## Background
Packaging and printing machines have setting spindles that operators turn by handwheel at every change of format. Machine builders want a compact servo positioning drive with a right-angle head that bolts on in place of the handwheel, makes the setting move on command and stays where it stopped. We are a precision machine shop that assembles small drives by hand.

## Goals
- Output torque 15 N m rated and 20 N m peak, at 27 rpm. Setting moves fill at most 25 % of the time.
- Hold 25 N m without power, also when the supply fails in mid-move.
- Know the absolute position over 32,000 turns after any power failure, without a battery. Play between reported position and shaft: at most 0.6 degrees.
- Carry 440 N radially at the middle of the shaft end and 165 N axially.
- PROFIBUS DP in and out. The motor supply can be cut while the bus stays alive.
- A fitter can jog the drive on the spot, and can exchange it without rewiring.

## Constraints
- Machine interface: flange 70 mm square, four M5 on a 75 mm circle, spigot 60 h7 and 4 mm high. Shaft end 12 mm by 25 mm with a 4 mm DIN 6885 key and an M4 centre thread.
- At most 290 mm along the body, 80 mm across it, and 110 mm behind the mounting face, cables not counted.
- At most 4 kg.
- 24 V DC, 115 W at rated load.
- IP65; works from 0 to 60 °C, stored from -25 to 75 °C; random vibration of 0.04 g²/Hz.
- 2,000 a year, at a making cost of at most 450 euros. Dedicated tooling may cost 60,000 euros in all.

---

## What the spindle asks for

15 N m at 27 rpm is 42 W. The hard cases are others: 25 N m held by a dead drive, and a cable side that may reach only 110 mm behind the mounting face.

A small 24 V motor runs near 3,400 rpm, so the ratio is about 126. At that ratio 25 N m comes back to the motor as 25 / 126 = 0.2 N m. Whatever holds the load is therefore smallest on the motor side.

## Four choices that set the layout

| Question | Taken | Rejected, and why |
|---|---|---|
| Where the corner sits | Mitre gears after the reducer | Before the reducer, the gears are lighter. But the reducer, 44 mm long with its bearing, then stands along the output and pushes the cable glands from 92 to 136 mm behind the face. |
| Reduction | One planetary stage with two rings | Three stages of 5 to 1 run cooler, but need nine planets and three suns instead of three and one. The cost aim decides. |
| Holding | Roller lock between motor and sun | A worm that locks safely passes about 40 %: 42 / 0.4 = 105 W, which leaves 10 W for motor and electronics. A spring brake closes only after the supply has failed, and its coil draws power during each move. |
| Where position is read | On the reducer shaft, at the rear | At the output it would see the mitre play, but needs a second electronics room and leads past greased gears. |

## Reducer: 126 to 1 with three planets

A 12-tooth sun drives three 24-tooth planets in a fixed ring of 60 and an output ring of 63: (1 + 60/12) / (1 - 60/63) = 126. All gears have module 0.7 and share a centre distance of 13.2 mm through profile shift.

The two rings pull each planet in opposite directions at its two ends. At 15 N m the force is 15,000 / (3 × 21.3) = 235 N, 9.5 mm apart, so the planet wants to tilt. Two needle bearings 11.6 mm apart take 235 × 9.5 / 11.6 = 192 N each, or about 210 N with the radial tooth forces.

The estimated efficiency with the head is 72 %. The motor then gives 15 / (126 × 0.72) = 0.17 N m, and 0.22 N m at the 20 N m peak, or about 0.3 N m when starting from rest. The bought frameless motor, 50 mm across with a 14 mm stack, gives 0.42 N m continuously, which leaves room for seals and cold grease.

## Roller lock

Six 4 mm rollers lie in 6-degree wedges between a cam on the sun shaft and a hardened ring of 26 mm bore. The motor's claws push three rollers free and then turn the cam. Driven from the output, the cam wedges three rollers, whichever way it is pushed. Gripping needs a friction of tan 3° = 0.05; greased hard steel has about 0.1.

The ring is shrunk into the motor housing. That fit lasts to about 130 °C, and beyond it a held load could break loose. So a 2 mm pin in the housing's shoulder also stands in a notch in the ring's rear face. With 25 N m at the output it takes at most 0.2 / 0.0158 = 13 N.

## Output shaft and mitre pair

Each gear has 16 straight teeth of module 2.5, which an ordinary milling machine can cut. That serves the cost aim better than spiral teeth. At 25 N m and a mean radius of 17 mm the tooth force is 1,470 N, about 250 MPa at the root.

The shaft runs in a 6005 in front and a 6902 behind, 62.5 mm apart. The 440 N load puts 440 × 86.5 / 62.5 = 609 N on the front bearing; the mitre teeth add about 230 N at 15 N m, of a rating near 11 kN. Both rings of the 6005 are held by a shoulder behind and a circlip in front, so it takes thrust both ways: 165 N plus 230 N from the teeth, of some 3 kN allowed. The keyed shaft end sees about 150 MPa in torsion at 25 N m, taken on the 9.5 mm left beside the keyway. With 65 MPa of bending from the 440 N that makes 270 MPa, against 650 or more at yield for quenched and tempered 42CrMo4.

## Counting turns without a battery

A 3 mm rod from the reducer shaft runs through the hollow rotor to the rear. Its 23-tooth pinion turns magnet gears of 31, 32 and 33 teeth, which repeat after 31 × 32 × 33 = 32,736 turns. Each gear must be read within half a tooth, 5.5 degrees; errors are estimated at 2.5.

Mitre and coupling lie outside this measurement. The stub is therefore a push fit in the pinion, its key fits without play, and two shims set the mesh.

## Cables that stay with the cap

Glands on the flank would break the 80 mm width, so they stand on the side away from the output shaft. The cap holds glands, terminals and bus board, and plugs onto the drive through a 22-pin header. Two lugs guide it before the pins meet, and two screws free it for an exchange. Motor and logic have separate terminal poles. Two plungers in the body's rib on the gland side are to press the jog buttons, which aren't drawn yet.

The earth screw sits on the cap's slanted end, because a lead on the body would have to be moved over at each exchange. The earth path runs from the cap through the rear plate to the body. Anodising would block it there, so the body's rear end is faced bare.

Phase leads and Hall ribbon run past flats on the boards. No wire crosses a moving joint.

## Pieces and how they are made

| Pieces | Material | Process, and what it asks |
|---|---|---|
| Head, cover, adapter, end plates, motor housing, rear shield | Aluminium 6061-T6 | Turned and milled; no tools to pay for |
| Body | Aluminium 6063-T6, anodised | Extruded, then bored; one section, with ribs for the threads; rear end faced after anodising |
| Cap | Zinc | Die-cast; draft, threads cut afterwards |
| Output shaft, reducer shaft, fixed ring, lock driver | 42CrMo4 | Turned; keyways milled, ring teeth broached, or shaped in the closed bell of the reducer shaft |
| Mitre gears, planets and pins, sun, rotor shaft | 16MnCr5 | Cut, case-hardened, ground |
| Lock ring | 100Cr6 | Turned, notched, hardened, ground |
| Carrier and its plate | 11SMnPb30 | Turned and milled |
| Encoder carrier; gears; plungers | PBT-GF30; PA6; POM | Moulded in small tools |
| Lock cover; lock springs; encoder rod | Phosphor bronze; spring steel; stainless steel 303 | Turned; coiled; ground |
| Spacer plate; gasket, membrane, thermal pad; labels | POM; foam, EPDM, silicone; PET | Cut from sheet |
| Three boards | FR4 | Placed and reflowed |

Motor, bearings, rollers, seals, circlips, connectors and glands are bought.

## Assembly and service

The fixed ring is shrunk into the empty body over a cross pin. Motor, lock, encoder and two boards form a cartridge that is tested on the bench, slid in from the rear and held by one M5 screw. Carrier, front plate with reducer shaft, and the shimmed head follow from the front; rear plate and cap close the drive. Cartridge, carrier and reducer shaft come out again by undoing screws, but the jog membrane must be peeled off and the plungers drawn before the cartridge can pass; the fixed ring and the cross pins stay in the body.

## Check against the brief

| Target | Verdict |
|---|---|
| 15 and 20 N m, 27 rpm | Motor torque suffices by calculation: 0.17 and 0.22 N m of 0.42; the strength of the reducer's teeth is still to be worked out; speed to be tested, 3,402 rpm at the motor on 24 V |
| 25 % duty at 60 °C | To be tested; about 40 W lost while running, 10 W on average |
| Hold 25 N m unpowered | To be tested, also with the supply cut in mid-move; the lock sees 0.2 N m |
| 32,000 turns, no battery | Gearing met by calculation, 32,736; reading the gears to be tested |
| Play 0.6 degrees | To be tested; estimated near 0.4 |
| 440 N and 165 N | Met by calculation |
| Bus in and out, separate motor supply | Terminals and separate poles are there; the boards' circuits, angle chips and jog switches aren't in the model yet, and must be laid out, then tested |
| Jogging, exchange without rewiring | Jogging to be tested; exchange met, as power, bus and earth leads all stay on the cap; the earth contact from cap to body has to be tested |
| Flange and shaft end | Sizes met: 70 mm square, M5 holes on 75 mm, spigot 60 × 4 mm, shaft 12 × 25 mm with 4 mm key and M4; the spigot's h7 must still go into the head's tolerances |
| 290 × 80 × 110 mm | Met: 260, 70 and 92 |
| 4 kg | Met: 3.2 kg; a steel head would add about 1 kg |
| 24 V, 115 W | To be tested; 42.4 / 0.72 = 59 W of gear input leaves 56 W for other losses |
| IP65 | To be tested; O-rings, gasket, membrane, and at the output shaft only the bearing's own seals, which aren't made for water jets: a shaft seal must be added in front, and room made for it |
| Temperature, vibration | To be tested; screws are locked |
| 2,000 a year | Not shown: the processes suit this number, but the hours per drive must be set against the shop's capacity |
| 450 euros, 60,000 euros of tooling | Not costed, and to be summed from quotes and hours before release; single-stage reducer, milled mitre teeth and few moulds serve both |

These weak spots stay open:
- The two-ring reducer wastes heat, so long runs must be stopped by the thermistors.
- Round the half circle and along most of both sides, the cap squeezes only 1.3 mm of the gasket's width. If water passes there, the cap's wall must become thicker.
- The glands stand 1.8 mm apart at their corners and need a thin socket spanner.

design.py (build123d, millimetres) builds the pieces and their assembly, and ends with product, the parts list, where each made piece names the folder of its shop programs. Its other words: bodies: what moves as one, the first standing still; joins: how the copies of a body hold; joints: a tree, each at 0 in the pose drawn; holds_by: the pair that keeps a setting, or hand, or load; stops: copies that meet at the end of a range; couples: gears, screws, belts and cables; cables: drawn only; order: each copy with the way it comes from, and how far; show: about six seconds of the product at work; stands: false if it is held, hung or bolted down; mounted: what a wall, door or bench holds; yearly: how many are made in a year; spec: the ratings, loads, sizes and flows of such a product; drives: what moves each axis; tolerances: datums, sizes and fits that matter, by piece. Part 1 of 3:

FILE: design.py
"""Compact 24 V positioning drive with a right-angle head: brushless motor, roller lock, two-ring planetary reducer, mitre gears, geared multiturn encoder."""
import math
from collections import namedtuple

from build123d import *


UP = (Align.CENTER, Align.CENTER, Align.MIN)
DOWN = (Align.CENTER, Align.CENTER, Align.MAX)
EDGE = 0.3  # edge break of turned pieces
PILOT_PLAY = 0.04  # a spigot in its bore
PRESS = 0.08  # a ring shrunk into the warmed body
JOURNAL, SMALL_JOURNAL = 0.01, 0.006  # k6, under a bearing's inner ring
SEAT, SLIDE = 0.01, 0.01  # M7 or N6 round a tight outer ring; H7 or g6 at a ring that slides
PIN_GRIP, PIN_SLIP = 0.03, 0.02  # reamed holes that hold a dowel pin, or slide over it
GLUE_GAP = 0.1
PRESSURE_ANGLE = 20
Gear = namedtuple("Gear", "module teeth shift tip root thin")  # tip and root diameters; thin: the tooth's share of the backlash
Tap = namedtuple("Tap", "d pitch drill")
M2_5, M3, M4, M5 = Tap(2.5, 0.45, 2.05), Tap(3, 0.5, 2.5), Tap(4, 0.7, 3.3), Tap(5, 0.8, 4.2)
M12, M20 = Tap(12, 1.5, 10.5), Tap(20, 1.5, 18.5)
CLEARANCE = {M2_5: 2.7, M3: 3.4, M4: 4.5, M5: 5.5}
COUNTERBORE = {M3: 6, M4: 7.5, M5: 9.5}
M2_5_SINK_D, M2_5_SINK, M3_SINK_D, M3_SINK = 6.1, 0.25, 6.9, 0.1  # countersinks, and how far the heads lie below

# ---- Standard parts
BEARINGS = {"6005": (25, 47, 12, 32), "6904": (20, 37, 9, 25.5), "6804": (20, 32, 7, 23.8), "6902": (15, 28, 7, 19.2), "6802": (15, 24, 5, 17.9),
            "698": (8, 19, 6, 11.5), "686": (6, 13, 5, 8.2), "683": (3, 7, 3, 4.3)}  # bore, outside, width, inner ring's outside
CUP_BORE, CUP_OD, CUP_L, CUP_WALL, CUP_NEEDLE, CUP_N = 6, 10, 8, 0.5, 1.5, 12  # HK0608
SEAL_RECESS_D, SEAL_RECESS = 42, 1.2  # where the rubber seals of the 6005 lie
Circlip = namedtuple("Circlip", "thick groove slot lug back hole gap")
CLIP_15, CLIP_20 = Circlip(1, 14.3, 1.1, 3.6, 2.2, 1.7, 3.3), Circlip(1.2, 19, 1.3, 4, 2.6, 2, 3.6)  # DIN 471
CLIP_25, CLIP_47 = Circlip(1.2, 23.9, 1.3, 4.4, 3, 2, 4.2), Circlip(1.75, 49.5, 1.85, 6.4, 4.4, 2.5, 12)  # DIN 471, DIN 472
CLIP_28, CLIP_35 = Circlip(1.2, 29.4, 1.3, 4.8, 2.9, 2, 5.4), Circlip(1.5, 37, 1.6, 5.4, 3.4, 2.5, 6.8)  # DIN 472
Key = namedtuple("Key", "width length shaft_depth hub_depth")
KEY_4, COUPLING_KEY, KEY_5 = Key(4, 20, 2.5, 1.8), Key(4, 28, 2.5, 1.8), Key(5, 16, 3, 2.3)  # DIN 6885 A
CORD, CORD_DEPTH, CORD_GROOVE = 1.5, 1.2, 2.1  # O-rings and their grooves
SHIM = 0.5  # DIN 988
PIN_D, PIN_L = 3, 8  # ISO 8734

# ---- Gear head; z runs along the output shaft from the crossing of the axes
HEAD = 70  # a cube
HALF = HEAD / 2
HEAD_CORNER = 1.5
FLANGE_PCD, FLANGE_HOLE, FLANGE_SINK = 75, 5.5, 7  # four M5 into the machine
FLANGE_HOLES = [(sx * FLANGE_PCD / 2 * math.sqrt(0.5), sy * FLANGE_PCD / 2 * math.sqrt(0.5)) for sx in (1, -1) for sy in (1, -1)]
SPIGOT_D, SPIGOT_H = 60, 4  # 60 h7
FRONT_BEARING_Z = 23.5
CLIP_Z = FRONT_BEARING_Z + BEARINGS["6005"][2]
CHAMBER_D = 44
SIDE_PILOT_D, SIDE_PILOT_L, SIDE_BORE_D, SIDE_BORE_L = CHAMBER_D, 10, 43.2, 23  # takes the pinion, clear of the flange holes
SIDE_SCREWS = [(sx * 26, sy * 17) for sx in (1, -1) for sy in (1, -1)]  # across the side face, clear of the flange holes
SIDE_TAP, SIDE_DRILL = 9.5, 11.5
COVER_D, COVER_T, COVER_PILOT_L, COVER_PCD = 64, 7.5, 8, 54
COVER_SCREWS = [(sx * COVER_PCD / 2 * math.sqrt(0.5), sy * COVER_PCD / 2 * math.sqrt(0.5)) for sx in (1, -1) for sy in (1, -1)]
M4_SEAT, M4_TAP, M4_DRILL = 3.1, 14.2, 16.2  # metal under a sunk M4 x 16, and the blind thread that it runs into
SHAFT_END_D, SHAFT_END_L, SHAFT_COLLAR_D, SHAFT_COLLAR_L = 12, 25, 15, 1.5
CENTRE_TAP, CENTRE_DRILL = 10, 13  # DIN 332 D M4
CLIP_25_ANGLE, CLIP_47_ANGLE = 97, 208  # where their gaps point

# ---- Mitre gears; depths run from the apex
BEVEL_MODULE, BEVEL_TEETH, BEVEL_FACE, BEVEL_THIN = 2.5, 16, 8.5, 0.06
BEVEL_D, BEVEL_FRONT, BEVEL_BACK = 42.4, 16, 23.5
BEVEL_CONE = BEVEL_MODULE * BEVEL_TEETH / math.sqrt(2)
BEVEL_ROOT_ROUND = 0.7
GEAR_BORE, GEAR_GRIP, GEAR_HUB_D, GEAR_MOUNT = 16, 0.03, 27, 29  # H6/r6: the fit alone carries 25 N m, so the key does not fret
PINION_HUB_D, PINION_MOUNT, PINION_END = 26, 24.5, 49
# The coupling lies between encoder and output, so its play is backlash: the stub is a push fit, and the key is fitted without play to the P9 keyway of the pinion
COUPLING_D, COUPLING_PLAY, COUPLING_RELIEF, COUPLING_NOSE, COUPLING_LAND = 12, 0.005, 0.2, 14, 6  # the stub bears on a short land only, and can tilt there

# Turned pieces are lists of steps from z = 0 upward: diameter, length and, if it differs, the chamfer
SHAFT_TAIL = 39
OUTPUT_SHAFT = [(15 + JOURNAL, SHAFT_TAIL - GEAR_MOUNT, 0.5), (GEAR_BORE + GEAR_GRIP, GEAR_MOUNT - BEVEL_FRONT, 0.6), (20, BEVEL_FRONT + 21), (30, FRONT_BEARING_Z - 21), (25 + JOURNAL, 16, 0.5),
                (SHAFT_COLLAR_D, SHAFT_COLLAR_L), (SHAFT_END_D, SHAFT_END_L, 0.5)]
REAR_BEARING_Z = -GEAR_MOUNT - SHIM - BEARINGS["6902"][2]
COVER = [(COVER_D, COVER_T, 0.5), (CHAMBER_D - PILOT_PLAY, COVER_PILOT_L, 0.5)]
COVER_FLOOR = 2.8
COVER_BORE = [(BEARINGS["6902"][1], COVER_T + COVER_PILOT_L - COVER_FLOOR, 0.5)]
COVER_GROOVE_Z = COVER_T + 3

# ---- Along the body; z runs rearward, x to the hidden side. A station is measured from the body's front face
ADAPTER_L, PLATE_T, PLATE_CORNER = 15, 7.5, 9
BODY_X = -HALF - ADAPTER_L - PLATE_T
BODY_L, BODY_D, RIB_W, RIB_TOP, RIB_ROUND, RIB_ROOT = 135, 62, 42, 34, 1.5, 4.5
ROOM_D, COLLAR_D, EXTRUDED_D = 56, 48, 46
MOTOR_PILOT_D, MOTOR_PILOT_L, PILOT_RING_D = 40, 3.5, 45
ADAPTER_BORE = [(BEARINGS["6904"][1], BEARINGS["6904"][2], 0.5), (33, 0.6), (29, 3.9), (BEARINGS["6804"][1], BEARINGS["6804"][2] + SHIM), (MOTOR_PILOT_D, 4)]  # JS6 seats steady the overhung pinion
ADAPTER_GROOVE_Z, ADAPTER_SEAT, ADAPTER_TAP, ADAPTER_DRILL = 4, 8, 10, 12
PLATE_SPIGOT_L, PLATE_GROOVE_Z, REDUCER_BEARING_S, PLATE_SEAL_S = 8.5, 4, -2, -7.3
PLATE_BORE = [(32, MOTOR_PILOT_L), (24, PLATE_T + REDUCER_BEARING_S), (BEARINGS["6902"][1] - SEAT, PLATE_SPIGOT_L - REDUCER_BEARING_S, 0.5)]
PLATE_CLIP_S = REDUCER_BEARING_S + BEARINGS["6902"][2]
FRONT_SCREWS = [(sx * 29, sy * 16) for sx in (1, -1) for sy in (1, -1)]
REAR_SCREWS = [(x, side * y) for x, y in ((26, 17.5), (-29.5, 16.7)) for side in (1, -1)]  # one pair inside the cap's gasket, one outside it
REAR_SEAT, REAR_TAP, REAR_DRILL = 1.8, 7.5, 9.5
JOG_S, JOG_Y, JOG_D, JOG_L, JOG_HEAD_D, JOG_HEAD_H, JOG_HOLE, JOG_RECESS_D = 111.7, 12, 3, 11.5, 6, 1.5, 3.2, 9  # two jog buttons in the second rib
JOG_TRAVEL, JOG_ROOM = 0.45, 0.7  # a gap of 0.15 and the switch's stroke; the recess leaves room for the board's scatter
MEMBRANE_L, MEMBRANE_W, MEMBRANE_T = 38, 15, 0.5
LABEL_T, LABEL_CORNER = 0.2, 2
TYPE_LABEL_L, TYPE_LABEL_W, SIDE_LABEL_L, SIDE_LABEL_ANGLE, LABEL_S = 54, 23, 58, 60, 70

# ---- Reducer, (1 + 60 / 12) / (1 - 60 / 63) = 126 to 1
SUN = Gear(0.7, 12, 0.5, 10.3, 7.35, 0.04)
PLANET = Gear(0.7, 24, 0.49, 18.7, 15.74, 0.04)
FIXED_RING = Gear(0.7, 60, 1.48, 45.5, 42.8, -0.04)  # a ring is given by the gear that fills it
OUTPUT_RING = Gear(0.7, 63, -0.06, 45.5, 42.8, -0.04)
# The planets run on needles, loaded with 210 N of their 1,730 at 15 N m. Reducer and head pass about 72 %: 15 N m take 0.2 N m of the motor, and starting 20 N m takes 0.3.
PLANETS, PLANET_CENTRES, PLANET_L, PLANET_HUB_D, PLANET_HUB_L, CUP_SUNK = 3, 13.2, 20, 14, 1, 0.2
PLANET_PIN_D, PLANET_PIN_L = CUP_BORE, 28  # h6
CARRIER_RATIO = OUTPUT_RING.teeth / (OUTPUT_RING.teeth - FIXED_RING.teeth)
RATIO = (1 + FIXED_RING.teeth / SUN.teeth) * CARRIER_RATIO
STUB_S, STUB_L, BELL_D, BELL_TEETH_L, BELL_RELIEF_D, BELL_RELIEF_L, BELL_BORE_S = -38, 30, 53, 10, 46.5, 5, 7  # the output ring is a bell on the reducer shaft
REDUCER_SHAFT = [(COUPLING_D - COUPLING_RELIEF, COUPLING_NOSE, 0.5), (COUPLING_D - COUPLING_PLAY, STUB_L - COUPLING_NOSE), (15 - SLIDE, PLATE_CLIP_S - STUB_S - STUB_L, 0.8),
                 (18.5, 2), (26, 2.5), (BELL_D, 18, 0.5)]
BELL_BORE = [(10, 0.5, 0.1), (BEARINGS["686"][1] + SLIDE, BEARINGS["686"][2]), (BELL_RELIEF_D, BELL_RELIEF_L), (OUTPUT_RING.root, BELL_TEETH_L, 0.1)]
FIXED_RING_S, FIXED_RING_L, RING_SEAT_D, COLLAR_L = 28.5, 13, 55, 7.5
COLLAR_S = FIXED_RING_S + FIXED_RING_L
BODY_BORE = [(ROOM_D, FIXED_RING_S - 0.5, 0.8), (RING_SEAT_D, FIXED_RING_L + 0.5, 0.5), (COLLAR_D, COLLAR_L, 0.8), (ROOM_D, BODY_L - COLLAR_S - COLLAR_L, 0.8)]
CARRIER_S, CARRIER_D, CHEEK_T, CARRIER_PLATE_T, CARRIER_PLATE_BORE, CARRIER_FLOAT = 13, 41, 4, 3.5, 14, 0.8
CARRIER_JOURNAL = [(BEARINGS["686"][0] + SMALL_JOURNAL, BEARINGS["686"][2]), (8, 0.5, 0.1)]
POST_D, POST_R, POST_L, POST_TAP, POST_DRILL = 8, 16.2, PLANET_L + 2 * SHIM + 0.2, 7.5, 9.5
PLANET_S = CARRIER_S + CHEEK_T + SHIM + 0.1
CARRIER_PLATE_S = CARRIER_S + CHEEK_T + POST_L
PINS_S, PIN_TIP, PIN_SLOT_W = (31, 52), 25.8, 3.1  # two cross pins stand in the body first; the fixed ring and the motor slide onto them by open slots

# ---- Roller lock
# The motor's claws push three rollers out of their wedges and turn the sun through them. Driven from the output, the sun wedges three rollers in the ring.
# A wedge of 6 degrees grips from a friction of 0.053; greased hard steel has 0.1. 25 N m at the output are 0.2 N m here at most, and 570 MPa at the rollers.
RIBS, LOCK_BORE, LOCK_D, LOCK_L, LOCK_S = 3, 26, 35, 7, 47.4
LOCK_GRIP, LOCK_CLOSURE = 0.07, 0.02  # the ring is shrunk into the warmed housing and stays tight in a hot drive; its bore closes as it goes in
LOCK_PIN_X, LOCK_PIN_UP, LOCK_PIN_HOLE, LOCK_NOTCH, LOCK_NOTCH_L = -15.8, 1.5, 5, 2.1, 1.7  # a pin of the encoder axles' size keeps the ring from turning if heat loosens it
ROLLER_D, ROLLER_L, ROLLER_ANGLE, WEDGE_ANGLE = 4, 6, 22, 6  # DIN 5402; the angle from the rib's middle
ROLLER_R = (LOCK_BORE - ROLLER_D) / 2
ROLLER_X, ROLLER_Y = ROLLER_R * math.cos(math.radians(ROLLER_ANGLE)), ROLLER_R * math.sin(math.radians(ROLLER_ANGLE))
RAMP, RAMP_ANGLE = ROLLER_R * math.cos(math.radians(WEDGE_ANGLE)) - ROLLER_D / 2, ROLLER_ANGLE - WEDGE_ANGLE  # a ramp's distance from the axis, and the way that it faces
RELEASE, CLAW_GAP = 0.9, 0.5  # from a wedged roller to its rib, and to its claw
CAM_S, CAM_D, CAM_HUB_D, CAM_ROUND, CAM_RIB_W = LOCK_S + 0.2, 25.2, 18.6, 1.5, 2 * (ROLLER_Y - ROLLER_D / 2 - RELEASE)
SPRING_D, SPRING_WIRE, SPRING_COILS, SPRING_FREE, SPRING_HOLE, SPRING_L = 2, 0.2, 10, 5.5, 2.2, 2 * ROLLER_Y - ROLLER_D
SUN_S, SUN_L, SUN_PILOT_D, SUN_PILOT_L, ROD_WAY = 20.5, 10, 7, 4, 3.6
SUN_SHAFT = [(SUN.tip, SUN_L, 0.2), (7.2, CAM_S - SUN_S - SUN_L), (CAM_D, ROLLER_L, 0)]
DRIVER_S, DRIVER_T, DRIVER_BORE, DRIVER_FLATS, DRIVER_PLAY = CAM_S + ROLLER_L + 0.3, 3.5, 10, 8, 0.04
CLAW_L, CLAW_BORE, CLAW_SLOT = 5.5, CAM_HUB_D + 0.6, 2 * (ROLLER_Y + ROLLER_D / 2 + CLAW_GAP)
LOCK_COVER_S, LOCK_COVER_BORE = CARRIER_PLATE_S + CARRIER_PLATE_T + CARRIER_FLOAT, 12
LOCK_COVER = [(20, 3.3), (LOCK_D - 0.1, 1.5, 0.2)]  # its boss is the carrier's thrust face
LOCK_CLIP_S = LOCK_COVER_S + LOCK_COVER[0][1] - CLIP_35.slot

# ---- Motor, a frameless pair of 50 x 14. With lock, encoder and boards it is built and tested on the bench, then slid into the body
STATOR_D, STACK_L, WINDING_H, STATOR_BORE, AIR_GAP, ROTOR_BORE, SLOTS, POLES = 50, 14, 4, 35, 0.6, 26, 18, 20
WINDING_OUT, WINDING_IN, ROTOR_OVER = 23.4, 18.8, 2
HOUSING_S, NOSE_GROOVE_Z, STACK_S, SHIELD_SEAT_D, SHIELD_SEAT_L = 43, 1.5, 73, 51, 7
WAVE_OD, WAVE_ID, WAVE_T, WAVE_H, WAVE_FREE = 23.6, 20, 0.25, 1.5, 2.6
MOTOR_HOUSING = [(COLLAR_D - PILOT_PLAY, COLLAR_S + COLLAR_L - HOUSING_S, 0.5), (ROOM_D - PILOT_PLAY, 51, 0.5)]
HOUSING_BORE = [(LOCK_D, LOCK_S + LOCK_L - HOUSING_S), (27, 3.8), (18, 3), (16, 0.8, 0.1), (BEARINGS["6802"][1] + SLIDE, WAVE_H + 4.5, 0.5),
                (48, 5, 0), (STATOR_D + 0.05, 20, 0.5), (SHIELD_SEAT_D, SHIELD_SEAT_L, 0.5)]
MOTOR_SCREW_S, MOTOR_TAP, MOTOR_DRILL = 61, 11.4, 13
ROTOR_S, REAR_SHIELD_S = DRIVER_S - SUN_PILOT_L, 90.5
ROTOR_SHAFT = [(SUN_PILOT_D - 0.05, SUN_PILOT_L, 0.5), (DRIVER_BORE - DRIVER_PLAY, DRIVER_T), (12, 6.1, 0.6), (15 + JOURNAL, BEARINGS["6802"][2], 0.5), (17.5, 0.5, 0.1), (29, 2),
               (ROTOR_BORE - 0.03, STACK_L + 2 * ROTOR_OVER, 0.5), (11.4, 1.5), (8 + SMALL_JOURNAL, BEARINGS["698"][2])]
ENCODER_PILOT_D, ENCODER_FLOOR, ROD_CORD, ROD_GLAND = 10, 2, 1, (4.7, 1.4, 0.2)  # an O-ring on the rod keeps the grease from the encoder
REAR_SHIELD = [(26, 2.5), (SHIELD_SEAT_D - PILOT_PLAY, SHIELD_SEAT_L, 0.5), (ROOM_D - 0.2, 1.6), (ENCODER_PILOT_D - 0.1, ENCODER_FLOOR)]
REAR_SHIELD_BORE = [(BEARINGS["698"][1] + SLIDE, BEARINGS["698"][2], 0.5), (15, 0.5, 0.1), (3.4, 2.2, 0), ROD_GLAND, (BEARINGS["683"][1] - SEAT, BEARINGS["683"][2])]
SHIELD_SCREW_S, SHIELD_SCREW_ANGLES, SHIELD_TAP, SHIELD_DRILL = 96, (40, 160, 280), 7, 8.5
NOTCH_X, NOTCH_Y, NOTCH_W, NOTCH_ROUND, LEAD_R = 19, -3, 16, 3.5, 22  # the way for the leads

# ---- Encoder: a pinion on a rod from the reducer shaft turns three magnet gears, which repeat after 31 x 32 x 33 = 32,736 turns
# The count holds while a gear is read within half a tooth, 5.5 degrees; play, chip and the neighbours' fields add up to 2.5.
ENCODER_S = 101.6
ENCODER_PINION, *MAGNET_GEARS = [Gear(0.5, z, 0, 0.5 * (z + 2), 0.5 * (z - 2.5), 0.06) for z in (23, 31, 32, 33)]
MAGNET_ANGLES = (35, 120, 240)
GEAR_Z, GEAR_T, GEAR_HUB, HUB_L, POT_D, POT_H = 4.5, 2, 5, 1.5, 6.4, 2  # the teeth's height over the shield; the pot holds the magnet
MAGNET_D, MAGNET_H, AXLE_D, AXLE_L, AXLE_BORE = 4, 2, 2, 6, 2.1
ROD_D, ROD_L, ROD_FLAT, ROD_FLAT_L, ROD_HOLE, ROD_SCREW_S = 3 - SLIDE, 124, 1.1, 4.2, 3.05, -14
ROD_S = ENCODER_S + ENCODER_FLOOR + ROD_FLAT_L - ROD_L
ENCODER_D, ENCODER_H, AXLE_BOSS_D, GUARD_L, GUARD_T, MOULD_DRAFT = 51, 6.7, 5, 20, 1.5, 1
SPACER_T, SPACER_HOLE, SPACER_POST_D, STANDOFF_RELIEF = 1, 7.2, 5.4, 7.4
SPACER_SCREWS = [(0, 22), (-21, -8), (11, -11)]

# ---- Boards
BOARD_D, BOARD_FLAT, BOARD_T = 55, 21.5, 1.6
STANDOFF_R, STANDOFF_ANGLES, STANDOFF_L, STANDOFF_AF, STANDOFF_STUD = 23, (56, 180, 304), 11, 5, 6
CONTROL_BOARD_S, POWER_BOARD_S = [ENCODER_S + STANDOFF_L + k * (STANDOFF_L + BOARD_T) for k in range(2)]
PITCH, SOCKET_H, HEADER_PIN, PIN_HOLE = 2.54, 8.5, 0.64, 1
STACK_AT, STACK_PINS, PLUGGED = (-16, -PITCH / 2), 11, 5.5
PHASE_AT, PHASE_PITCH, PHASE_PEG_X, PHASE_PEG, PHASE_WIRE_Z = (2.5, 0), 3, 4.32, 3, 2.3  # Micro-Fit 3.0
HALL_AT, HALL_W, HALL_WIRE_Z = (14.5, -7), 8, 1.5  # JST SH
# The bus board is screwed into the cap, its terminals and switches toward the open side: the cap keeps its cables and plugs onto the drive
BUS_BOARD_D, BUS_BOARD_FLAT, BUS_BOARD_BACK, BUS_BOARD_W, BUS_BOARD_Z = 52, 14.5, 22, 42, 9
BUS_SCREWS, BUS_BOSS_D, BUS_TAP, BUS_DRILL = [(0, 17.5), (0, -17.5)], 5.6, 5.5, 6.5
BUS_RESTS, BUS_REST_D = [(-20.3, 0), (12.5, 19), (12.5, -19)], 3
BUS_STACK_AT = (STACK_AT[0], -STACK_AT[1])
TERMINAL_X, BUS_TERMINAL_Y = 9, 13
Terminal = namedtuple("Terminal", "poles pitch height hole")
POWER_TERMINAL, BUS_TERMINAL = Terminal(3, 5, 10, 1.3), Terminal(2, 3.5, 8.5, 1.2)

# ---- Rear plate and cap
REAR_T = 5
REAR_SPIGOT_L, REAR_POCKET_D, REAR_GROOVE_Z, REAR_CORNER, REAR_PLAY, REAR_FLOOR = 5.5, 51, 1.6, 3, 0.15, 0.6
HEAT_BOSS_X, HEAT_BOSS_W, HEAT_BOSS_L, PAD_T = -7, 10, 20, 3
STACK_SLOT_W, STACK_SLOT_L = 6.4, 33
TERMINAL_ROOM_W, TERMINAL_ROOM_L, TERMINAL_ROOM = 11, 19, 2  # a recess under the power terminal
GASKET_T, GASKET_ROOM, GASKET_W, CAP_LIP = 2, 1.3, 3, 0.8  # the lip lands on the rear plate and sets the squeeze, 35 %
CAP_S = BODY_L + REAR_T
BUS_BOARD_S = CAP_S + BUS_BOARD_Z
CAP_D, CAP_MID, CAP_SLANT, CAP_ROUND = 61.5, 20, 13.5, 0.8
CAP_WALL, CAP_DRAFT, CORE_DRAFT = 2.2, 0.7, 1.3
EARTH_X, EARTH_TAP, EARTH_DRILL, EARTH_WASHER = 13.5, 6.8, 8, 0.5  # on the slanted end, so that the earth lead stays with the cap
EARTH_BOSS_D, EARTH_BOSS = 8, (14.4, 0, 2.9)  # it ends above the bus board, clear of the terminals' pins
GLAND_FACE, GLAND_WALL, GLAND_STOCK, GLAND_BOX_H, GLAND_BOSS_D = RIB_TOP, 4, 0.6, 23.5, 25.5
Gland = namedtuple("Gland", "thread flats height cable y z")
POWER_GLAND = Gland(M20, 22, 23, 11, 0, 14)
BUS_GLANDS = [Gland(M12, 15, 19, 7.8, side * 22, 10) for side in (1, -1)]  # a slotted socket spanner passes between the glands
GLAND_THREAD_L, GLAND_SEAL_Z, GLAND_SEAL_L, GLAND_SEAL_T = 5, 7, 8, 1.8
LUG_X, LUG_FACE, LUG_W, LUG_T, LUG_H, LUG_LEAD, CAP_SCREW_Z = 7, 26.2, 8, 4.5, 11, 1.2, 5.6  # two countersunk screws hold the cap down on its lip
CAP_PAD_FACE, GUIDE_W, GUIDE_DEPTH, GUIDE_RIB = 26.5, 8.9, 2.5, 1.6  # channels that lead the cap over the lugs before its socket meets the pins
LUGS = [(LUG_X, side * (LUG_FACE - LUG_T / 2)) for side in (1, -1)]


def polar(r, angle):
    return r * math.cos(math.radians(angle)), r * math.sin(math.radians(angle))


def length(steps):
    return sum(step[1] for step in steps)


def contour(steps, start=0, inside=False):
    """The (r, z) points of a stepped shaft or bore, with a chamfer on every edge that stands out."""
    points, z, way = [], start, -1 if inside else 1
    for k, (d, long, *more) in enumerate(steps):
        before, after = [way * (d - steps[i][0]) / 2 if 0 <= i < len(steps) else math.inf for i in (k - 1, k + 1)]
        first, last = [max(min(more[0] if more else EDGE, rise, long / 2), 0) for rise in (before, after)]
        points += [(d / 2 - way * first, z), (d / 2, z + first), (d / 2, z + long - last), (d / 2 - way * last, z + long)]
        z += long
    return [p for p, q in zip(points, [None] + points) if q is None or math.dist(p, q) > 1e-6]


def half_section(points):
    """The face between a contour and the axis, to revolve about z."""
    with BuildSketch(Plane.XZ) as section:
        with BuildLine():
            Polyline((0, points[0][1]), *points, (0, points[-1][1]), close=True)
        make_face()
    return section.sketch


def ring_section(inner_d, outer_d, z, width):
    """The section of a ring or a groove, to revolve about z."""
    with BuildSketch(Plane.XZ) as section:
        with Locations((inner_d / 2, z)):
            Rectangle((outer_d - inner_d) / 2, width, align=Align.MIN)
    return section.sketch


def cord_groove(spigot_d, z):
    return ring_section(spigot_d - 2 * CORD_DEPTH, spigot_d + 1, z, CORD_GROOVE)


def blind_hole(drill_d, depth, thread_d=None, thread_depth=0):
    """A drilled hole with its point, down from z = 0; a thread is drawn at its major diameter."""
    thread = [(thread_d / 2, 0), (thread_d / 2, -thread_depth), (drill_d / 2, -thread_depth)] if thread_d else [(drill_d / 2, 0)]
    with BuildPart() as hole:
        revolve(half_section([*thread, (drill_d / 2, -depth), (1e-3, -depth - drill_d / 2 * math.tan(math.radians(20)))]), Axis.Z)
    return hole.part


def tapped_hole(tap, thread_depth, depth):
    return blind_hole(tap.drill, depth, tap.d, thread_depth)


def half_tooth(gear, r):
    """Half the angle that an involute tooth fills at radius r, in radians."""
    alpha = math.radians(PRESSURE_ANGLE)
    there = math.acos(min(gear.module * gear.teeth / 2 * math.cos(alpha) / r, 1))
    return (math.pi / 2 + 2 * gear.shift * math.tan(alpha) - gear.thin / gear.module) / gear.teeth + math.tan(alpha) - alpha - math.tan(there) + there


def gear_face(gear, z=0):
    """The outline of a spur gear at height z, with a tooth on +x."""
    foot = max(gear.root / 2, 1.01 * gear.module * gear.teeth / 2 * math.cos(math.radians(PRESSURE_ANGLE)))
    flank = [(r, math.degrees(half_tooth(gear, r))) for r in (foot, 0.55 * foot + 0.45 * gear.tip / 2, gear.tip / 2)]
    pitch, edges = 360 / gear.teeth, []
    for middle in (k * pitch for k in range(gear.teeth)):
        at = lambda r, angle: (*polar(r, middle + angle), z)
        edges += [Edge.make_three_point_arc(*(at(r, side * a) for r, a in flank)) for side in (-1, 1)]
        edges.append(Edge.make_line(at(gear.tip / 2, -flank[2][1]), at(gear.tip / 2, flank[2][1])))
        edges.append(Edge.make_line(at(gear.root / 2, flank[0][1]), at(gear.root / 2, pitch - flank[0][1])))
        if foot > gear.root / 2:
            edges += [Edge.make_line(at(gear.root / 2, side * flank[0][1]), at(foot, side * flank[0][1])) for side in (-1, 1)]
    return Face(Wire(edges))


def tooth_gaps(gear, z=0):
    """What a hob takes from a blank."""
    with BuildSketch(Plane.XY.offset(z)) as gaps:
        Circle(gear.tip / 2 + 0.5)
        add(gear_face(gear._replace(tip=gear.tip + 0.06)), mode=Mode.SUBTRACT)
    return gaps.sketch


def keyway(key, shaft_d, z):
    """The floor of a shaft's keyway on the +x side, with its middle at z."""
    with BuildSketch(Plane.YZ.offset(shaft_d / 2 - key.shaft_depth)) as floor:
        with Locations((0, z)):
            SlotOverall(key.length, key.width, rotation=90)
    return floor.sketch


# ---------------------------------------------------------------- gear head
SIDE_FACE = Plane((-HALF, 0, 0), x_dir=(0, 0, -1), z_dir=(-1, 0, 0))
BACK_FACE = Plane((0, 0, -HALF), x_dir=(1, 0, 0), z_dir=(0, 0, -1))
HEAD_BORE = [(CHAMBER_D, HALF + FRONT_BEARING_Z, 0.5), (BEARINGS["6005"][1] - SEAT, HALF + SPIGOT_H - FRONT_BEARING_Z)]
SIDE_LEAD = 0.8


def make_head_housing():
    with BuildPart() as head:
        Box(HEAD, HEAD, HEAD)
        chamfer(head.edges().filter_by(Axis.Z).group_by(Axis.X)[-1], HEAD_CORNER)
        revolve(half_section(contour([(SPIGOT_D, SPIGOT_H + 1, 0.5)], HALF - 1)), Axis.Z)
        revolve(half_section(contour(HEAD_BORE, -HALF, inside=True)), Axis.Z, mode=Mode.SUBTRACT)
        revolve(ring_section(CHAMBER_D, CLIP_47.groove, CLIP_Z, CLIP_47.slot), Axis.Z, mode=Mode.SUBTRACT)
        with Locations(Plane.XY.offset(HALF)), Locations(*FLANGE_HOLES):
            CounterSinkHole(FLANGE_HOLE / 2, FLANGE_SINK / 2, HEAD + 1, counter_sink_angle=90)
        with Locations(BACK_FACE), Locations(*COVER_SCREWS):
            add(tapped_hole(M4, M4_TAP, M4_DRILL), mode=Mode.SUBTRACT)
        with Locations(SIDE_FACE):
            Cylinder(SIDE_BORE_D / 2, SIDE_BORE_L, align=DOWN, mode=Mode.SUBTRACT)
            CounterSinkHole(SIDE_PILOT_D / 2, SIDE_PILOT_D / 2 + SIDE_LEAD, SIDE_PILOT_L + 0.3, counter_sink_angle=90)
            with Locations(*SIDE_SCREWS):
                add(tapped_hole(M5, SIDE_TAP, SIDE_DRILL), mode=Mode.SUBTRACT)
    return head.part


def make_back_cover():
    with BuildPart() as cover:
        revolve(half_section(contour(COVER)), Axis.Z)
        revolve(half_section(contour(COVER_BORE, COVER_FLOOR, inside=True)[1:]), Axis.Z, mode=Mode.SUBTRACT)
        with Locations((0, 0, COVER_FLOOR)):
            Cylinder(COVER_BORE[0][0] / 2, 1, align=UP, mode=Mode.SUBTRACT)
        revolve(cord_groove(CHAMBER_D, COVER_GROOVE_Z), Axis.Z, mode=Mode.SUBTRACT)
        with Locations(Plane.XY.reverse()), Locations(*COVER_SCREWS):
            CounterBoreHole(CLEARANCE[M4] / 2, COUNTERBORE[M4] / 2, COVER_T - M4_SEAT, COVER_T + 1)
    return cover.part


END_KEY_Z = length(OUTPUT_SHAFT) - SHAFT_END_L / 2
GEAR_KEY_Z = SHAFT_TAIL - GEAR_MOUNT + 0.5 + KEY_5.length / 2
SHAFT_GROOVES = [(CLIP_15, SHAFT_TAIL + REAR_BEARING_Z - CLIP_15.slot), (CLIP_25, SHAFT_TAIL + CLIP_Z)]


def make_output_shaft():
    with BuildPart() as shaft:
        revolve(half_section(contour(OUTPUT_SHAFT)), Axis.Z)
        for clip, z in SHAFT_GROOVES:
            revolve(ring_section(clip.groove, clip.groove + 2, z, clip.slot), Axis.Z, mode=Mode.SUBTRACT)
        extrude(keyway(KEY_4, SHAFT_END_D, END_KEY_Z), KEY_4.width, mode=Mode.SUBTRACT)
        extrude(keyway(KEY_5, GEAR_BORE, GEAR_KEY_Z), KEY_5.width, mode=Mode.SUBTRACT)
        with Locations((0, 0, length(OUTPUT_SHAFT))):
            add(tapped_hole(M4, CENTRE_TAP, CENTRE_DRILL), mode=Mode.SUBTRACT)
    return shaft.part


def on_cone(distance, height):
    """(r, z) of a point on a mitre gear: distance from the apex along the pitch cone, height above it."""
    return (distance + height) * math.sqrt(0.5), (height - distance) * math.sqrt(0.5)


def bevel_blank():
    """The contour of the toothed part, from its back to its front face."""
    toe = BEVEL_CONE - BEVEL_FACE
    slope = BEVEL_MODULE / BEVEL_CONE
    heel = BEVEL_D * math.sqrt(0.5)
    return [on_cone(BEVEL_CONE, BEVEL_CONE - BEVEL_BACK * math.sqrt(2)), on_cone(BEVEL_CONE, heel - BEVEL_CONE), on_cone(heel / (1 + slope), slope * heel / (1 + slope)),
            on_cone(toe, slope * toe), on_cone(toe, toe - BEVEL_FRONT * math.sqrt(2))]


def bevel_flank():
    """(across, height) of one flank of a tooth gap on the back cone, from the root's edge to beyond the tip."""
    spur = Gear(BEVEL_MODULE, BEVEL_TEETH * math.sqrt(2), 0, 0, 0, BEVEL_THIN)
    base = 1.01 * BEVEL_CONE * math.cos(math.radians(PRESSURE_ANGLE))
    gaps = [(r, math.pi / spur.teeth - half_tooth(spur, r)) for r in (base, BEVEL_CONE + 0.4, BEVEL_CONE + 1.15 * BEVEL_MODULE)]
    flank = [(r * math.sin(a), r * math.cos(a) - BEVEL_CONE) for r, a in gaps]
    return [(flank[0][0], BEVEL_ROOT_ROUND - 1.25 * BEVEL_MODULE), *flank]


def bevel_gap():
    """The gap on +x, which narrows toward the apex."""
    sections = []
    for distance in (BEVEL_CONE - BEVEL_FACE - 1.5, BEVEL_CONE + 1.5):
        k = distance / BEVEL_CONE
        r, z = on_cone(distance, 0)
        right = [(k * u, k * v) for u, v in bevel_flank()]
        left = [(-u, v) for u, v in right]
        with BuildSketch(Plane((r, 0, z), x_dir=(0, 1, 0), z_dir=(1, 0, -1))) as section:
            with BuildLine():
                ThreePointArc(left[0], (0, -1.25 * BEVEL_MODULE * k), right[0])
                for side in (left, right):
                    Line(*side[:2])
                    ThreePointArc(*side[1:])
                Line(left[-1], right[-1])
            make_face()
        sections.append(section.sketch)
    with BuildPart() as gap:
        loft(sections, ruled=True)
    return gap.part


GEAR_BLANK = [*contour([(GEAR_HUB_D, GEAR_MOUNT - BEVEL_BACK)], -GEAR_MOUNT)[:2], (GEAR_HUB_D / 2, -BEVEL_BACK), *bevel_blank()]
GEAR_HOLE = [(GEAR_BORE, GEAR_MOUNT - BEVEL_FRONT, 0.4)]
PINION_SHANK = [(20 + JOURNAL, PINION_END - PINION_MOUNT, 0.5), (PINION_HUB_D, PINION_MOUNT - BEVEL_BACK)]
PINION_BLANK = [*contour(PINION_SHANK, -PINION_END)[:-2], (PINION_HUB_D / 2, -BEVEL_BACK), *bevel_blank()]
PINION_MOUTH = BODY_X + PINION_END - STUB_S - COUPLING_NOSE - COUPLING_LAND
PINION_HOLE = [(COUPLING_D + COUPLING_RELIEF, PINION_MOUTH, 0.5), (COUPLING_D, PINION_END - BEVEL_FRONT - PINION_MOUTH, 0.5)]
PINION_BEARINGS = (PINION_MOUNT + SHIM, HALF - SIDE_PILOT_L + length(ADAPTER_BORE[:3]))
PINION_SHIMS = (PINION_MOUNT, PINION_BEARINGS[1] + BEARINGS["6804"][2])  # they set the backlash: what is added behind the teeth is taken from under the circlip
PINION_CLIP = PINION_SHIMS[1] + SHIM


def make_bevel_gear():
    with BuildPart() as gear:
        revolve(half_section(GEAR_BLANK), Axis.Z)
        revolve(half_section(contour(GEAR_HOLE, -GEAR_MOUNT, inside=True)), Axis.Z, mode=Mode.SUBTRACT)
        Box(GEAR_BORE / 2 + KEY_5.hub_depth, KEY_5.width, GEAR_MOUNT, align=(Align.MIN, Align.CENTER, Align.MAX), mode=Mode.SUBTRACT)
        with PolarLocations(0, BEVEL_TEETH, 180 / BEVEL_TEETH):
            add(bevel_gap(), mode=Mode.SUBTRACT)
    return gear.part


def make_bevel_pinion():  # its hollow shank is the coupling to the reducer
    with BuildPart() as pinion:
        revolve(half_section(PINION_BLANK), Axis.Z)
        revolve(half_section(contour(PINION_HOLE, -PINION_END, inside=True)), Axis.Z, mode=Mode.SUBTRACT)
        revolve(ring_section(CLIP_20.groove, 21, -PINION_CLIP - CLIP_20.slot, CLIP_20.slot), Axis.Z, mode=Mode.SUBTRACT)
        Box(COUPLING_D / 2 + KEY_4.hub_depth, KEY_4.width, PINION_END, align=(Align.MIN, Align.CENTER, Align.MAX), mode=Mode.SUBTRACT)
        with PolarLocations(0, BEVEL_TEETH):
            add(bevel_gap(), mode=Mode.SUBTRACT)
    return pinion.part


def plate_outline():
    with BuildSketch() as outline:
        Rectangle(HEAD, HEAD)
        chamfer(outline.vertices(), PLATE_CORNER)
    return outline.sketch


SEAM = 0.3  # the edge break that marks the joint of two plates
ADAPTER_SPIGOT = [(SIDE_PILOT_D - PILOT_PLAY, SIDE_PILOT_L + 1, 0.5)]
PILOT_GROOVE = [PILOT_RING_D + CORD + side * CORD_GROOVE for side in (-1, 1)]


def make_adapter():
    with BuildPart() as adapter:
        extrude(plate_outline(), ADAPTER_L)
        chamfer(adapter.edges().group_by(Axis.Z)[-1], SEAM)
        revolve(half_section(contour(ADAPTER_SPIGOT, -SIDE_PILOT_L)), Axis.Z)
        revolve(half_section(contour(ADAPTER_BORE, -SIDE_PILOT_L, inside=True)), Axis.Z, mode=Mode.SUBTRACT)
        revolve(cord_groove(SIDE_PILOT_D, -ADAPTER_GROOVE_Z - CORD_GROOVE), Axis.Z, mode=Mode.SUBTRACT)
        revolve(ring_section(*PILOT_GROOVE, ADAPTER_L - CORD_DEPTH, CORD_DEPTH), Axis.Z, mode=Mode.SUBTRACT)
        with Locations(Plane.XY.offset(ADAPTER_L)):
            with Locations(*SIDE_SCREWS):
                CounterBoreHole(CLEARANCE[M5] / 2, COUNTERBORE[M5] / 2, ADAPTER_L - ADAPTER_SEAT, ADAPTER_L + 0.1)
            with Locations(*FLANGE_HOLES):
                add(tapped_hole(M4, ADAPTER_TAP, ADAPTER_DRILL), mode=Mode.SUBTRACT)
    return adapter.part


# ---------------------------------------------------------------- body and reducer
PLATE_SPIGOTS = [(MOTOR_PILOT_D - PILOT_PLAY, MOTOR_PILOT_L + PLATE_T - 1, 0.4), (ROOM_D - PILOT_PLAY, PLATE_SPIGOT_L + 1, 0.5)]


def make_front_plate():
    with BuildPart() as plate:
        extrude(plate_outline(), -PLATE_T)
        chamfer(plate.edges().group_by(Axis.Z)[0], SEAM)
        revolve(half_section(contour(PLATE_SPIGOTS, -PLATE_T - MOTOR_PILOT_L)), Axis.Z)
        revolve(half_section(contour(PLATE_BORE, -PLATE_T - MOTOR_PILOT_L, inside=True)), Axis.Z, mode=Mode.SUBTRACT)
        revolve(cord_groove(ROOM_D, PLATE_GROOVE_Z), Axis.Z, mode=Mode.SUBTRACT)
        revolve(ring_section(PLATE_BORE[1][0], CLIP_28.groove, PLATE_CLIP_S, CLIP_28.slot), Axis.Z, mode=Mode.SUBTRACT)
        with Locations(*FLANGE_HOLES):
            Hole(CLEARANCE[M4] / 2)
        with Locations(Plane.XY.offset(-PLATE_T).reverse()), Locations(*FRONT_SCREWS):
            CounterBoreHole(CLEARANCE[M4] / 2, COUNTERBORE[M4] / 2, PLATE_T - M4_SEAT, PLATE_T + 0.1)
    return plate.part


def body_outline(square_back=False):
    """A round tube with two flat ribs; the rear plate is square on the side of the glands."""
    with BuildSketch() as outline:
        Circle(BODY_D / 2)
        Rectangle(2 * RIB_TOP, RIB_W)
        if square_back:
            Rectangle(RIB_TOP, BODY_D, align=(Align.MIN, Align.CENTER))
            fillet(outline.vertices().group_by(Axis.X)[-1].filter_by(lambda v: abs(v.Y) > RIB_W / 2 + 1), REAR_CORNER)
        corners = outline.vertices().filter_by(lambda v: abs(abs(v.Y) - RIB_W / 2) < 1e-4 and (v.X < 0 or not square_back))
        fillet(corners.filter_by(lambda v: abs(v.X) > RIB_TOP - 1), RIB_ROUND)
        fillet(outline.vertices().filter_by(lambda v: abs(abs(v.Y) - RIB_W / 2) < 1e-4 and abs(v.X) < BODY_D / 2), RIB_ROOT)
    return outline.sketch


PIN_FLOOR = PIN_TIP - 0.3


def pin_slot(start, end):
    """The floor of the slot for a cross pin, between the middles of its round ends."""
    with BuildSketch(Plane.YZ.offset(PIN_FLOOR)) as floor:
        with Locations((0, (start + end) / 2)):
            SlotCenterToCenter(end - start, PIN_SLOT_W, rotation=90)
    return floor.sketch


def make_body():  # its rear end is faced bare after anodising, for the earth contact with the rear plate
    with BuildPart() as body:
        extrude(body_outline(), BODY_L)
        revolve(half_section(contour(BODY_BORE, inside=True)), Axis.Z, mode=Mode.SUBTRACT)
        with Locations(Plane.XY.reverse()), Locations(*FRONT_SCREWS):
            add(tapped_hole(M4, M4_TAP, M4_DRILL), mode=Mode.SUBTRACT)
        with Locations(Plane.XY.offset(BODY_L)), Locations(*REAR_SCREWS):
            add(tapped_hole(M3, REAR_TAP, REAR_DRILL), mode=Mode.SUBTRACT)
        with Locations(Plane.YZ.offset(RIB_TOP)):
            with Locations(*[(0, s) for s in PINS_S]):
                Hole((PIN_D - PIN_GRIP) / 2, RIB_TOP - PIN_TIP)
            with Locations((0, MOTOR_SCREW_S)):
                Hole(CLEARANCE[M5] / 2, RIB_TOP / 2)
            with Locations((JOG_Y, JOG_S), (-JOG_Y, JOG_S)):
                CounterBoreHole(JOG_HOLE / 2, JOG_RECESS_D / 2, JOG_HEAD_H + JOG_ROOM, RIB_TOP / 2)
    return body.part


JOG_PLUNGER = [(JOG_D, JOG_L - JOG_HEAD_H), (JOG_HEAD_D, JOG_HEAD_H)]


def make_jog_plunger():  # the spring of the switch pushes it back
    with BuildPart() as plunger:
        revolve(half_section([*contour(JOG_PLUNGER, -JOG_L)[:-2], (JOG_HEAD_D / 2, 0)]), Axis.Z)
    return plunger.part


def make_jog_membrane():  # adhesive-backed; it seals the plungers and keeps them in
    with BuildPart() as membrane:
        with BuildSketch():
            RectangleRounded(MEMBRANE_W, MEMBRANE_L, LABEL_CORNER)
        extrude(amount=MEMBRANE_T)
    return membrane.part


FIXED_RING_OUTSIDE = [(RING_SEAT_D + PRESS, FIXED_RING_L, 0.5)]


def make_fixed_ring():
    with BuildPart() as ring:
        revolve(half_section(contour(FIXED_RING_OUTSIDE)), Axis.Z)
        extrude(gear_face(FIXED_RING).rotate(Axis.Z, 180 / FIXED_RING.teeth), FIXED_RING_L, dir=(0, 0, 1), mode=Mode.SUBTRACT)
        extrude(pin_slot(0, FIXED_RING_L), PIN_L, mode=Mode.SUBTRACT)
    return ring.part


REDUCER_CLIP_Z = REDUCER_BEARING_S - STUB_S - CLIP_15.slot
ROD_HOLE_L = BELL_BORE_S - ROD_S + 1
ROD_SCREW_SEAT = Plane((-COUPLING_D / 2, 0, ROD_SCREW_S - STUB_S), z_dir=(-1, 0, 0))


def make_reducer_shaft():
    with BuildPart() as shaft:
        revolve(half_section(contour(REDUCER_SHAFT)), Axis.Z)
        revolve(half_section([(BELL_BORE[0][0] / 2, BELL_BORE_S - STUB_S), *contour(BELL_BORE, BELL_BORE_S - STUB_S, inside=True)[2:]]), Axis.Z, mode=Mode.SUBTRACT)
        extrude(gear_face(OUTPUT_RING, length(REDUCER_SHAFT)), BELL_TEETH_L, dir=(0, 0, -1), mode=Mode.SUBTRACT)
        revolve(ring_section(CLIP_15.groove, 16, REDUCER_CLIP_Z, CLIP_15.slot), Axis.Z, mode=Mode.SUBTRACT)
        extrude(keyway(COUPLING_KEY, COUPLING_D, STUB_L / 2), COUPLING_KEY.width, mode=Mode.SUBTRACT)
        with Locations((0, 0, BELL_BORE_S - STUB_S)):
            add(blind_hole(ROD_HOLE, ROD_HOLE_L), mode=Mode.SUBTRACT)
        with Locations(ROD_SCREW_SEAT):
            Hole(M3.d / 2, COUPLING_D / 2 - 0.2)
    return shaft.part


PLANET_BLANK = [(PLANET_HUB_D, PLANET_HUB_L), (PLANET.tip, PLANET_L - 2 * PLANET_HUB_L), (PLANET_HUB_D, PLANET_HUB_L)]
PLANET_BORE, PLANET_PIN = [(CUP_OD - SEAT, PLANET_L, 0.4)], [(PLANET_PIN_D, PLANET_PIN_L, 0.5)]


def make_planet():
    with BuildPart() as planet:
        revolve(half_section(contour(PLANET_BLANK)), Axis.Z)
        revolve(half_section(contour(PLANET_BORE, inside=True)), Axis.Z, mode=Mode.SUBTRACT)
        extrude(tooth_gaps(PLANET), PLANET_L, mode=Mode.SUBTRACT)
    return planet.part


def make_planet_pin():
    with BuildPart() as pin:
        revolve(half_section(contour(PLANET_PIN)), Axis.Z)
    return pin.part


PLANET_PLACES = [polar(PLANET_CENTRES, k * 360 / PLANETS) for k in range(PLANETS)]
POST_PLACES = [polar(POST_R, (k + 0.5) * 360 / PLANETS) for k in range(PLANETS)]


def make_carrier():
    with BuildPart() as carrier:
        revolve(half_section([*contour([*CARRIER_JOURNAL, (CARRIER_D, CHEEK_T)], -length(CARRIER_JOURNAL))[:-2], (CARRIER_D / 2, CHEEK_T)]), Axis.Z)
        Hole(ROD_WAY / 2)
        with Locations(*PLANET_PLACES):
            Hole((PLANET_PIN_D - PIN_GRIP) / 2)
        with Locations(Plane.XY.offset(CHEEK_T)), Locations(*POST_PLACES):
            Cylinder(POST_D / 2, POST_L, align=UP)
            with Locations((0, 0, POST_L)):
                add(tapped_hole(M3, POST_TAP, POST_DRILL), mode=Mode.SUBTRACT)
    return carrier.part


CARRIER_PLATE, CARRIER_PLATE_HOLE = [(CARRIER_D, CARRIER_PLATE_T)], [(CARRIER_PLATE_BORE, CARRIER_PLATE_T)]


def make_carrier_plate():
    with BuildPart() as plate:
        revolve(half_section(contour(CARRIER_PLATE)), Axis.Z)
        revolve(half_section(contour(CARRIER_PLATE_HOLE, inside=True)), Axis.Z, mode=Mode.SUBTRACT)
        with Locations(Plane.XY.offset(CARRIER_PLATE_T)):
            with Locations(*PLANET_PLACES):
                Hole((PLANET_PIN_D + PIN_SLIP) / 2)
            with Locations(*POST_PLACES):
                CounterSinkHole(CLEARANCE[M3] / 2, M3_SINK_D / 2, counter_sink_angle=90)
    return plate.part


# ---------------------------------------------------------------- roller lock
RIB_ANGLES = [k * 360 / RIBS for k in range(RIBS)]
LOCK_RING, LOCK_RING_BORE = [(LOCK_D + LOCK_GRIP, LOCK_L, 0.5)], [(LOCK_BORE + LOCK_CLOSURE, LOCK_L)]
ROLLER_PLACES = [polar((LOCK_RING_BORE[0][0] - ROLLER_D) / 2, rib + side * ROLLER_ANGLE) for rib in RIB_ANGLES for side in (1, -1)]
CAM_Z = CAM_S - SUN_S
SPRING_SEATS = [Rot(0, 0, rib) * Pos(ROLLER_X, SPRING_L / 2, CAM_Z + ROLLER_L / 2) * Rot(90, 0, 0) for rib in RIB_ANGLES]


def cam_outline(ramp=RAMP):
    """A hub with three ribs, and a ramp on each side of each rib."""
    with BuildSketch() as outline:
        Circle(CAM_HUB_D / 2)
        for side in (1, -1):
            with PolarLocations(ramp, RIBS, side * RAMP_ANGLE):
                Rectangle(CAM_D, CAM_D, align=(Align.MIN, Align.CENTER), mode=Mode.SUBTRACT)
        with PolarLocations(0, RIBS):
            Rectangle(CAM_D, CAM_RIB_W, align=(Align.MIN, Align.CENTER))
        Circle(CAM_D / 2, mode=Mode.INTERSECT)
        fillet(outline.vertices().filter_by(lambda v: math.hypot(v.X, v.Y) < CAM_HUB_D / 2 - 0.01), CAM_ROUND)
    return outline.sketch

def make_sun_shaft():  # the neck is the hob's run-out; the teeth float between the planets, and the cam's end rides on the rotor
    with BuildPart() as shaft:
        revolve(half_section(contour(SUN_SHAFT[:2])[:-2] + [(SUN_SHAFT[1][0] / 2, CAM_Z)]), Axis.Z)
        extrude(tooth_gaps(SUN), SUN_L, mode=Mode.SUBTRACT)
        with BuildSketch(Plane.XY.offset(CAM_Z)):
            add(cam_outline())
        extrude(amount=ROLLER_L)
        with Locations((0, 0, length(SUN_SHAFT))):
            CounterBoreHole(ROD_WAY / 2, SUN_PILOT_D / 2, SUN_PILOT_L + 0.5)
        with Locations(*SPRING_SEATS):
            Cylinder(SPRING_HOLE / 2, SPRING_L + 2, align=UP, mode=Mode.SUBTRACT)
    return shaft.part


def claw_slots():
    with BuildSketch() as slots:
        with PolarLocations(0, RIBS):
            Rectangle(CAM_D, CLAW_SLOT, align=(Align.MIN, Align.CENTER))
        Circle(CLAW_BORE / 2)
    return slots.sketch


def driver_hole():
    with BuildSketch() as hole:
        Circle(DRIVER_BORE / 2)
        Rectangle(DRIVER_FLATS, DRIVER_BORE, mode=Mode.INTERSECT)
    return hole.sketch


def make_lock_driver():
    with BuildPart() as driver:
        revolve(half_section(contour([(CAM_D, CLAW_L + DRIVER_T)], -CLAW_L)), Axis.Z)
        extrude(claw_slots(), -CLAW_L, mode=Mode.SUBTRACT)
        extrude(driver_hole(), DRIVER_T, mode=Mode.SUBTRACT)
    return driver.part


def make_lock_ring():
    with BuildPart() as ring:
        revolve(half_section(contour(LOCK_RING)), Axis.Z)
        revolve(half_section(contour(LOCK_RING_BORE, inside=True)), Axis.Z, mode=Mode.SUBTRACT)
        with BuildSketch(Plane.XY.offset(LOCK_L)):
            with Locations((LOCK_PIN_X - LOCK_D / 4, 0)):
                SlotCenterToCenter(LOCK_D / 2, LOCK_NOTCH)  # open to the outside
        extrude(amount=-LOCK_NOTCH_L, mode=Mode.SUBTRACT)
    return ring.part


LOCK_COVER_HOLE = [(LOCK_COVER_BORE, length(LOCK_COVER))]


def make_lock_cover():
    with BuildPart() as cover:
        revolve(half_section(contour(LOCK_COVER)), Axis.Z)
        revolve(half_section(contour(LOCK_COVER_HOLE, inside=True)), Axis.Z, mode=Mode.SUBTRACT)
    return cover.part


def make_lock_spring():  # lies through a rib, and presses the rollers on both sides into their wedges
    with BuildPart() as spring:
        Cylinder(SPRING_D / 2, SPRING_L, align=UP)
        Hole(SPRING_D / 2 - SPRING_WIRE)
    return spring.part


# ---------------------------------------------------------------- motor
STANDOFFS = [polar(STANDOFF_R, angle) for angle in STANDOFF_ANGLES]
HOUSING_SLOT = (MOTOR_HOUSING[0][1], PINS_S[1] + 1 - HOUSING_S)


def radial_seats(d, z):
    """Where the shield's three screws meet a diameter."""
    return [Plane((*polar(d / 2, angle), z), z_dir=(*polar(1, angle), 0)) for angle in SHIELD_SCREW_ANGLES]


def make_motor_housing():
    with BuildPart() as housing:
        revolve(half_section(contour(MOTOR_HOUSING)), Axis.Z)
        revolve(half_section(contour(HOUSING_BORE, inside=True)), Axis.Z, mode=Mode.SUBTRACT)
        revolve(cord_groove(COLLAR_D, NOSE_GROOVE_Z), Axis.Z, mode=Mode.SUBTRACT)
        revolve(ring_section(LOCK_BORE, CLIP_35.groove, LOCK_CLIP_S - HOUSING_S, CLIP_35.slot), Axis.Z, mode=Mode.SUBTRACT)
        with Locations(Plane((LOCK_PIN_X, 0, LOCK_S + LOCK_L - HOUSING_S), z_dir=(0, 0, -1))):
            add(blind_hole(AXLE_D - PIN_GRIP, LOCK_PIN_HOLE), mode=Mode.SUBTRACT)
        extrude(pin_slot(*HOUSING_SLOT), PIN_L, mode=Mode.SUBTRACT)
        with Locations(Plane.YZ.offset(ROOM_D / 2)), Locations((0, MOTOR_SCREW_S - HOUSING_S)):
            add(tapped_hole(M5, MOTOR_TAP, MOTOR_DRILL), mode=Mode.SUBTRACT)
        with Locations(*radial_seats(MOTOR_HOUSING[1][0], SHIELD_SCREW_S - HOUSING_S)):
            CounterSinkHole(CLEARANCE[M2_5] / 2, M2_5_SINK_D / 2, ROOM_D - SHIELD_SEAT_D, counter_sink_angle=90)
    return housing.part


def notch_outline():
    with BuildSketch() as outline:
        with Locations((NOTCH_X, NOTCH_Y)):
            RectangleRounded(NOTCH_W, NOTCH_W, NOTCH_ROUND, align=(Align.MIN, Align.CENTER))
    return outline.sketch


def make_rear_shield():
    with BuildPart() as shield:
        revolve(half_section(contour(REAR_SHIELD)), Axis.Z)
        revolve(half_section(contour(REAR_SHIELD_BORE, inside=True)), Axis.Z, mode=Mode.SUBTRACT)
        extrude(notch_outline(), length(REAR_SHIELD), mode=Mode.SUBTRACT)
        with Locations(*STANDOFFS, *SPACER_SCREWS):
            Hole(M2_5.d / 2)
        with Locations(*radial_seats(REAR_SHIELD[1][0], SHIELD_SCREW_S - REAR_SHIELD_S)):
            add(tapped_hole(M2_5, SHIELD_TAP, SHIELD_DRILL), mode=Mode.SUBTRACT)
    return shield.part


ROTOR_FLAT = (DRIVER_FLATS - DRIVER_PLAY) / 2


def make_rotor_shaft():  # the bore passes the encoder rod
    with BuildPart() as shaft:
        revolve(half_section(contour(ROTOR_SHAFT)), Axis.Z)
        Hole(ROD_WAY / 2)
        with PolarLocations(ROTOR_FLAT, 2):
            Box(DRIVER_BORE, DRIVER_BORE, length(ROTOR_SHAFT[:2]), align=(Align.MIN, Align.CENTER, Align.MIN), mode=Mode.SUBTRACT)
    return shaft.part


def make_stator_stack():
    with BuildPart() as stack:
        revolve(ring_section(STATOR_BORE, STATOR_D, 0, STACK_L), Axis.Z)
        with PolarLocations(STATOR_BORE / 2, SLOTS):
            Box(2.4, 1.2, STACK_L, align=UP, mode=Mode.SUBTRACT)  # slot mouths
    return stack.part


def make_stator_windings():
    with BuildPart() as windings:
        for z in (-WINDING_H, STACK_L):
            revolve(ring_section(2 * WINDING_IN, 2 * WINDING_OUT, z, WINDING_H), Axis.Z)
        ends = windings.edges().filter_by(GeomType.CIRCLE).group_by(Axis.Z)
        chamfer(ends[0] + ends[-1], 0.3 * WINDING_H)
        with Locations((0, 0, -WINDING_H), (0, 0, STACK_L + WINDING_H)), PolarLocations((WINDING_IN + WINDING_OUT) / 2, SLOTS):
            Box(7, 0.8, 1.5 * WINDING_H, mode=Mode.SUBTRACT)  # between the coils
    return windings.part


HALL_TOP = STACK_L + WINDING_H + 1.2


def make_hall_board():
    with BuildPart() as board:
        revolve(ring_section(STATOR_BORE + 0.8, 2 * WINDING_OUT, STACK_L + WINDING_H, 1.2), Axis.Z)
        with Locations((0, 0, STACK_L + 0.2)), PolarLocations(STATOR_BORE / 2 + 0.65, 3, -40, 720 / POLES):
            Box(1, 2.8, WINDING_H + 0.5, align=UP)  # three sensors, 120 electrical degrees apart
    return board.part


def make_rotor_ring():
    outer = STATOR_BORE - 2 * AIR_GAP
    with BuildPart() as rotor:
        revolve(ring_section(ROTOR_BORE, outer, -ROTOR_OVER, STACK_L + 2 * ROTOR_OVER), Axis.Z)
        with Locations((0, 0, STACK_L / 2)), PolarLocations(outer / 2, POLES):
            Box(4.2, 0.5, STACK_L + 2 * ROTOR_OVER, mode=Mode.SUBTRACT)  # between the magnets
    return rotor.part


# ---------------------------------------------------------------- encoder
def centres(a, b):
    return a.module * (a.teeth + b.teeth) / 2


def meshing(at, angle, gear, mate_at, mate):
    """The angle at which mate stands in mesh with a gear that stands at angle."""
    line = math.degrees(math.atan2(mate_at[1] - at[1], mate_at[0] - at[0]))
    return line + 180 + 180 / mate.teeth + (line - angle) * gear.teeth / mate.teeth


MAGNET_PLACES = [polar(centres(ENCODER_PINION, gear), angle) for gear, angle in zip(MAGNET_GEARS, MAGNET_ANGLES)]
POT_TOP = GEAR_T + POT_H
ENCODER_ROD = [(ROD_D, ROD_L, 0.5)]
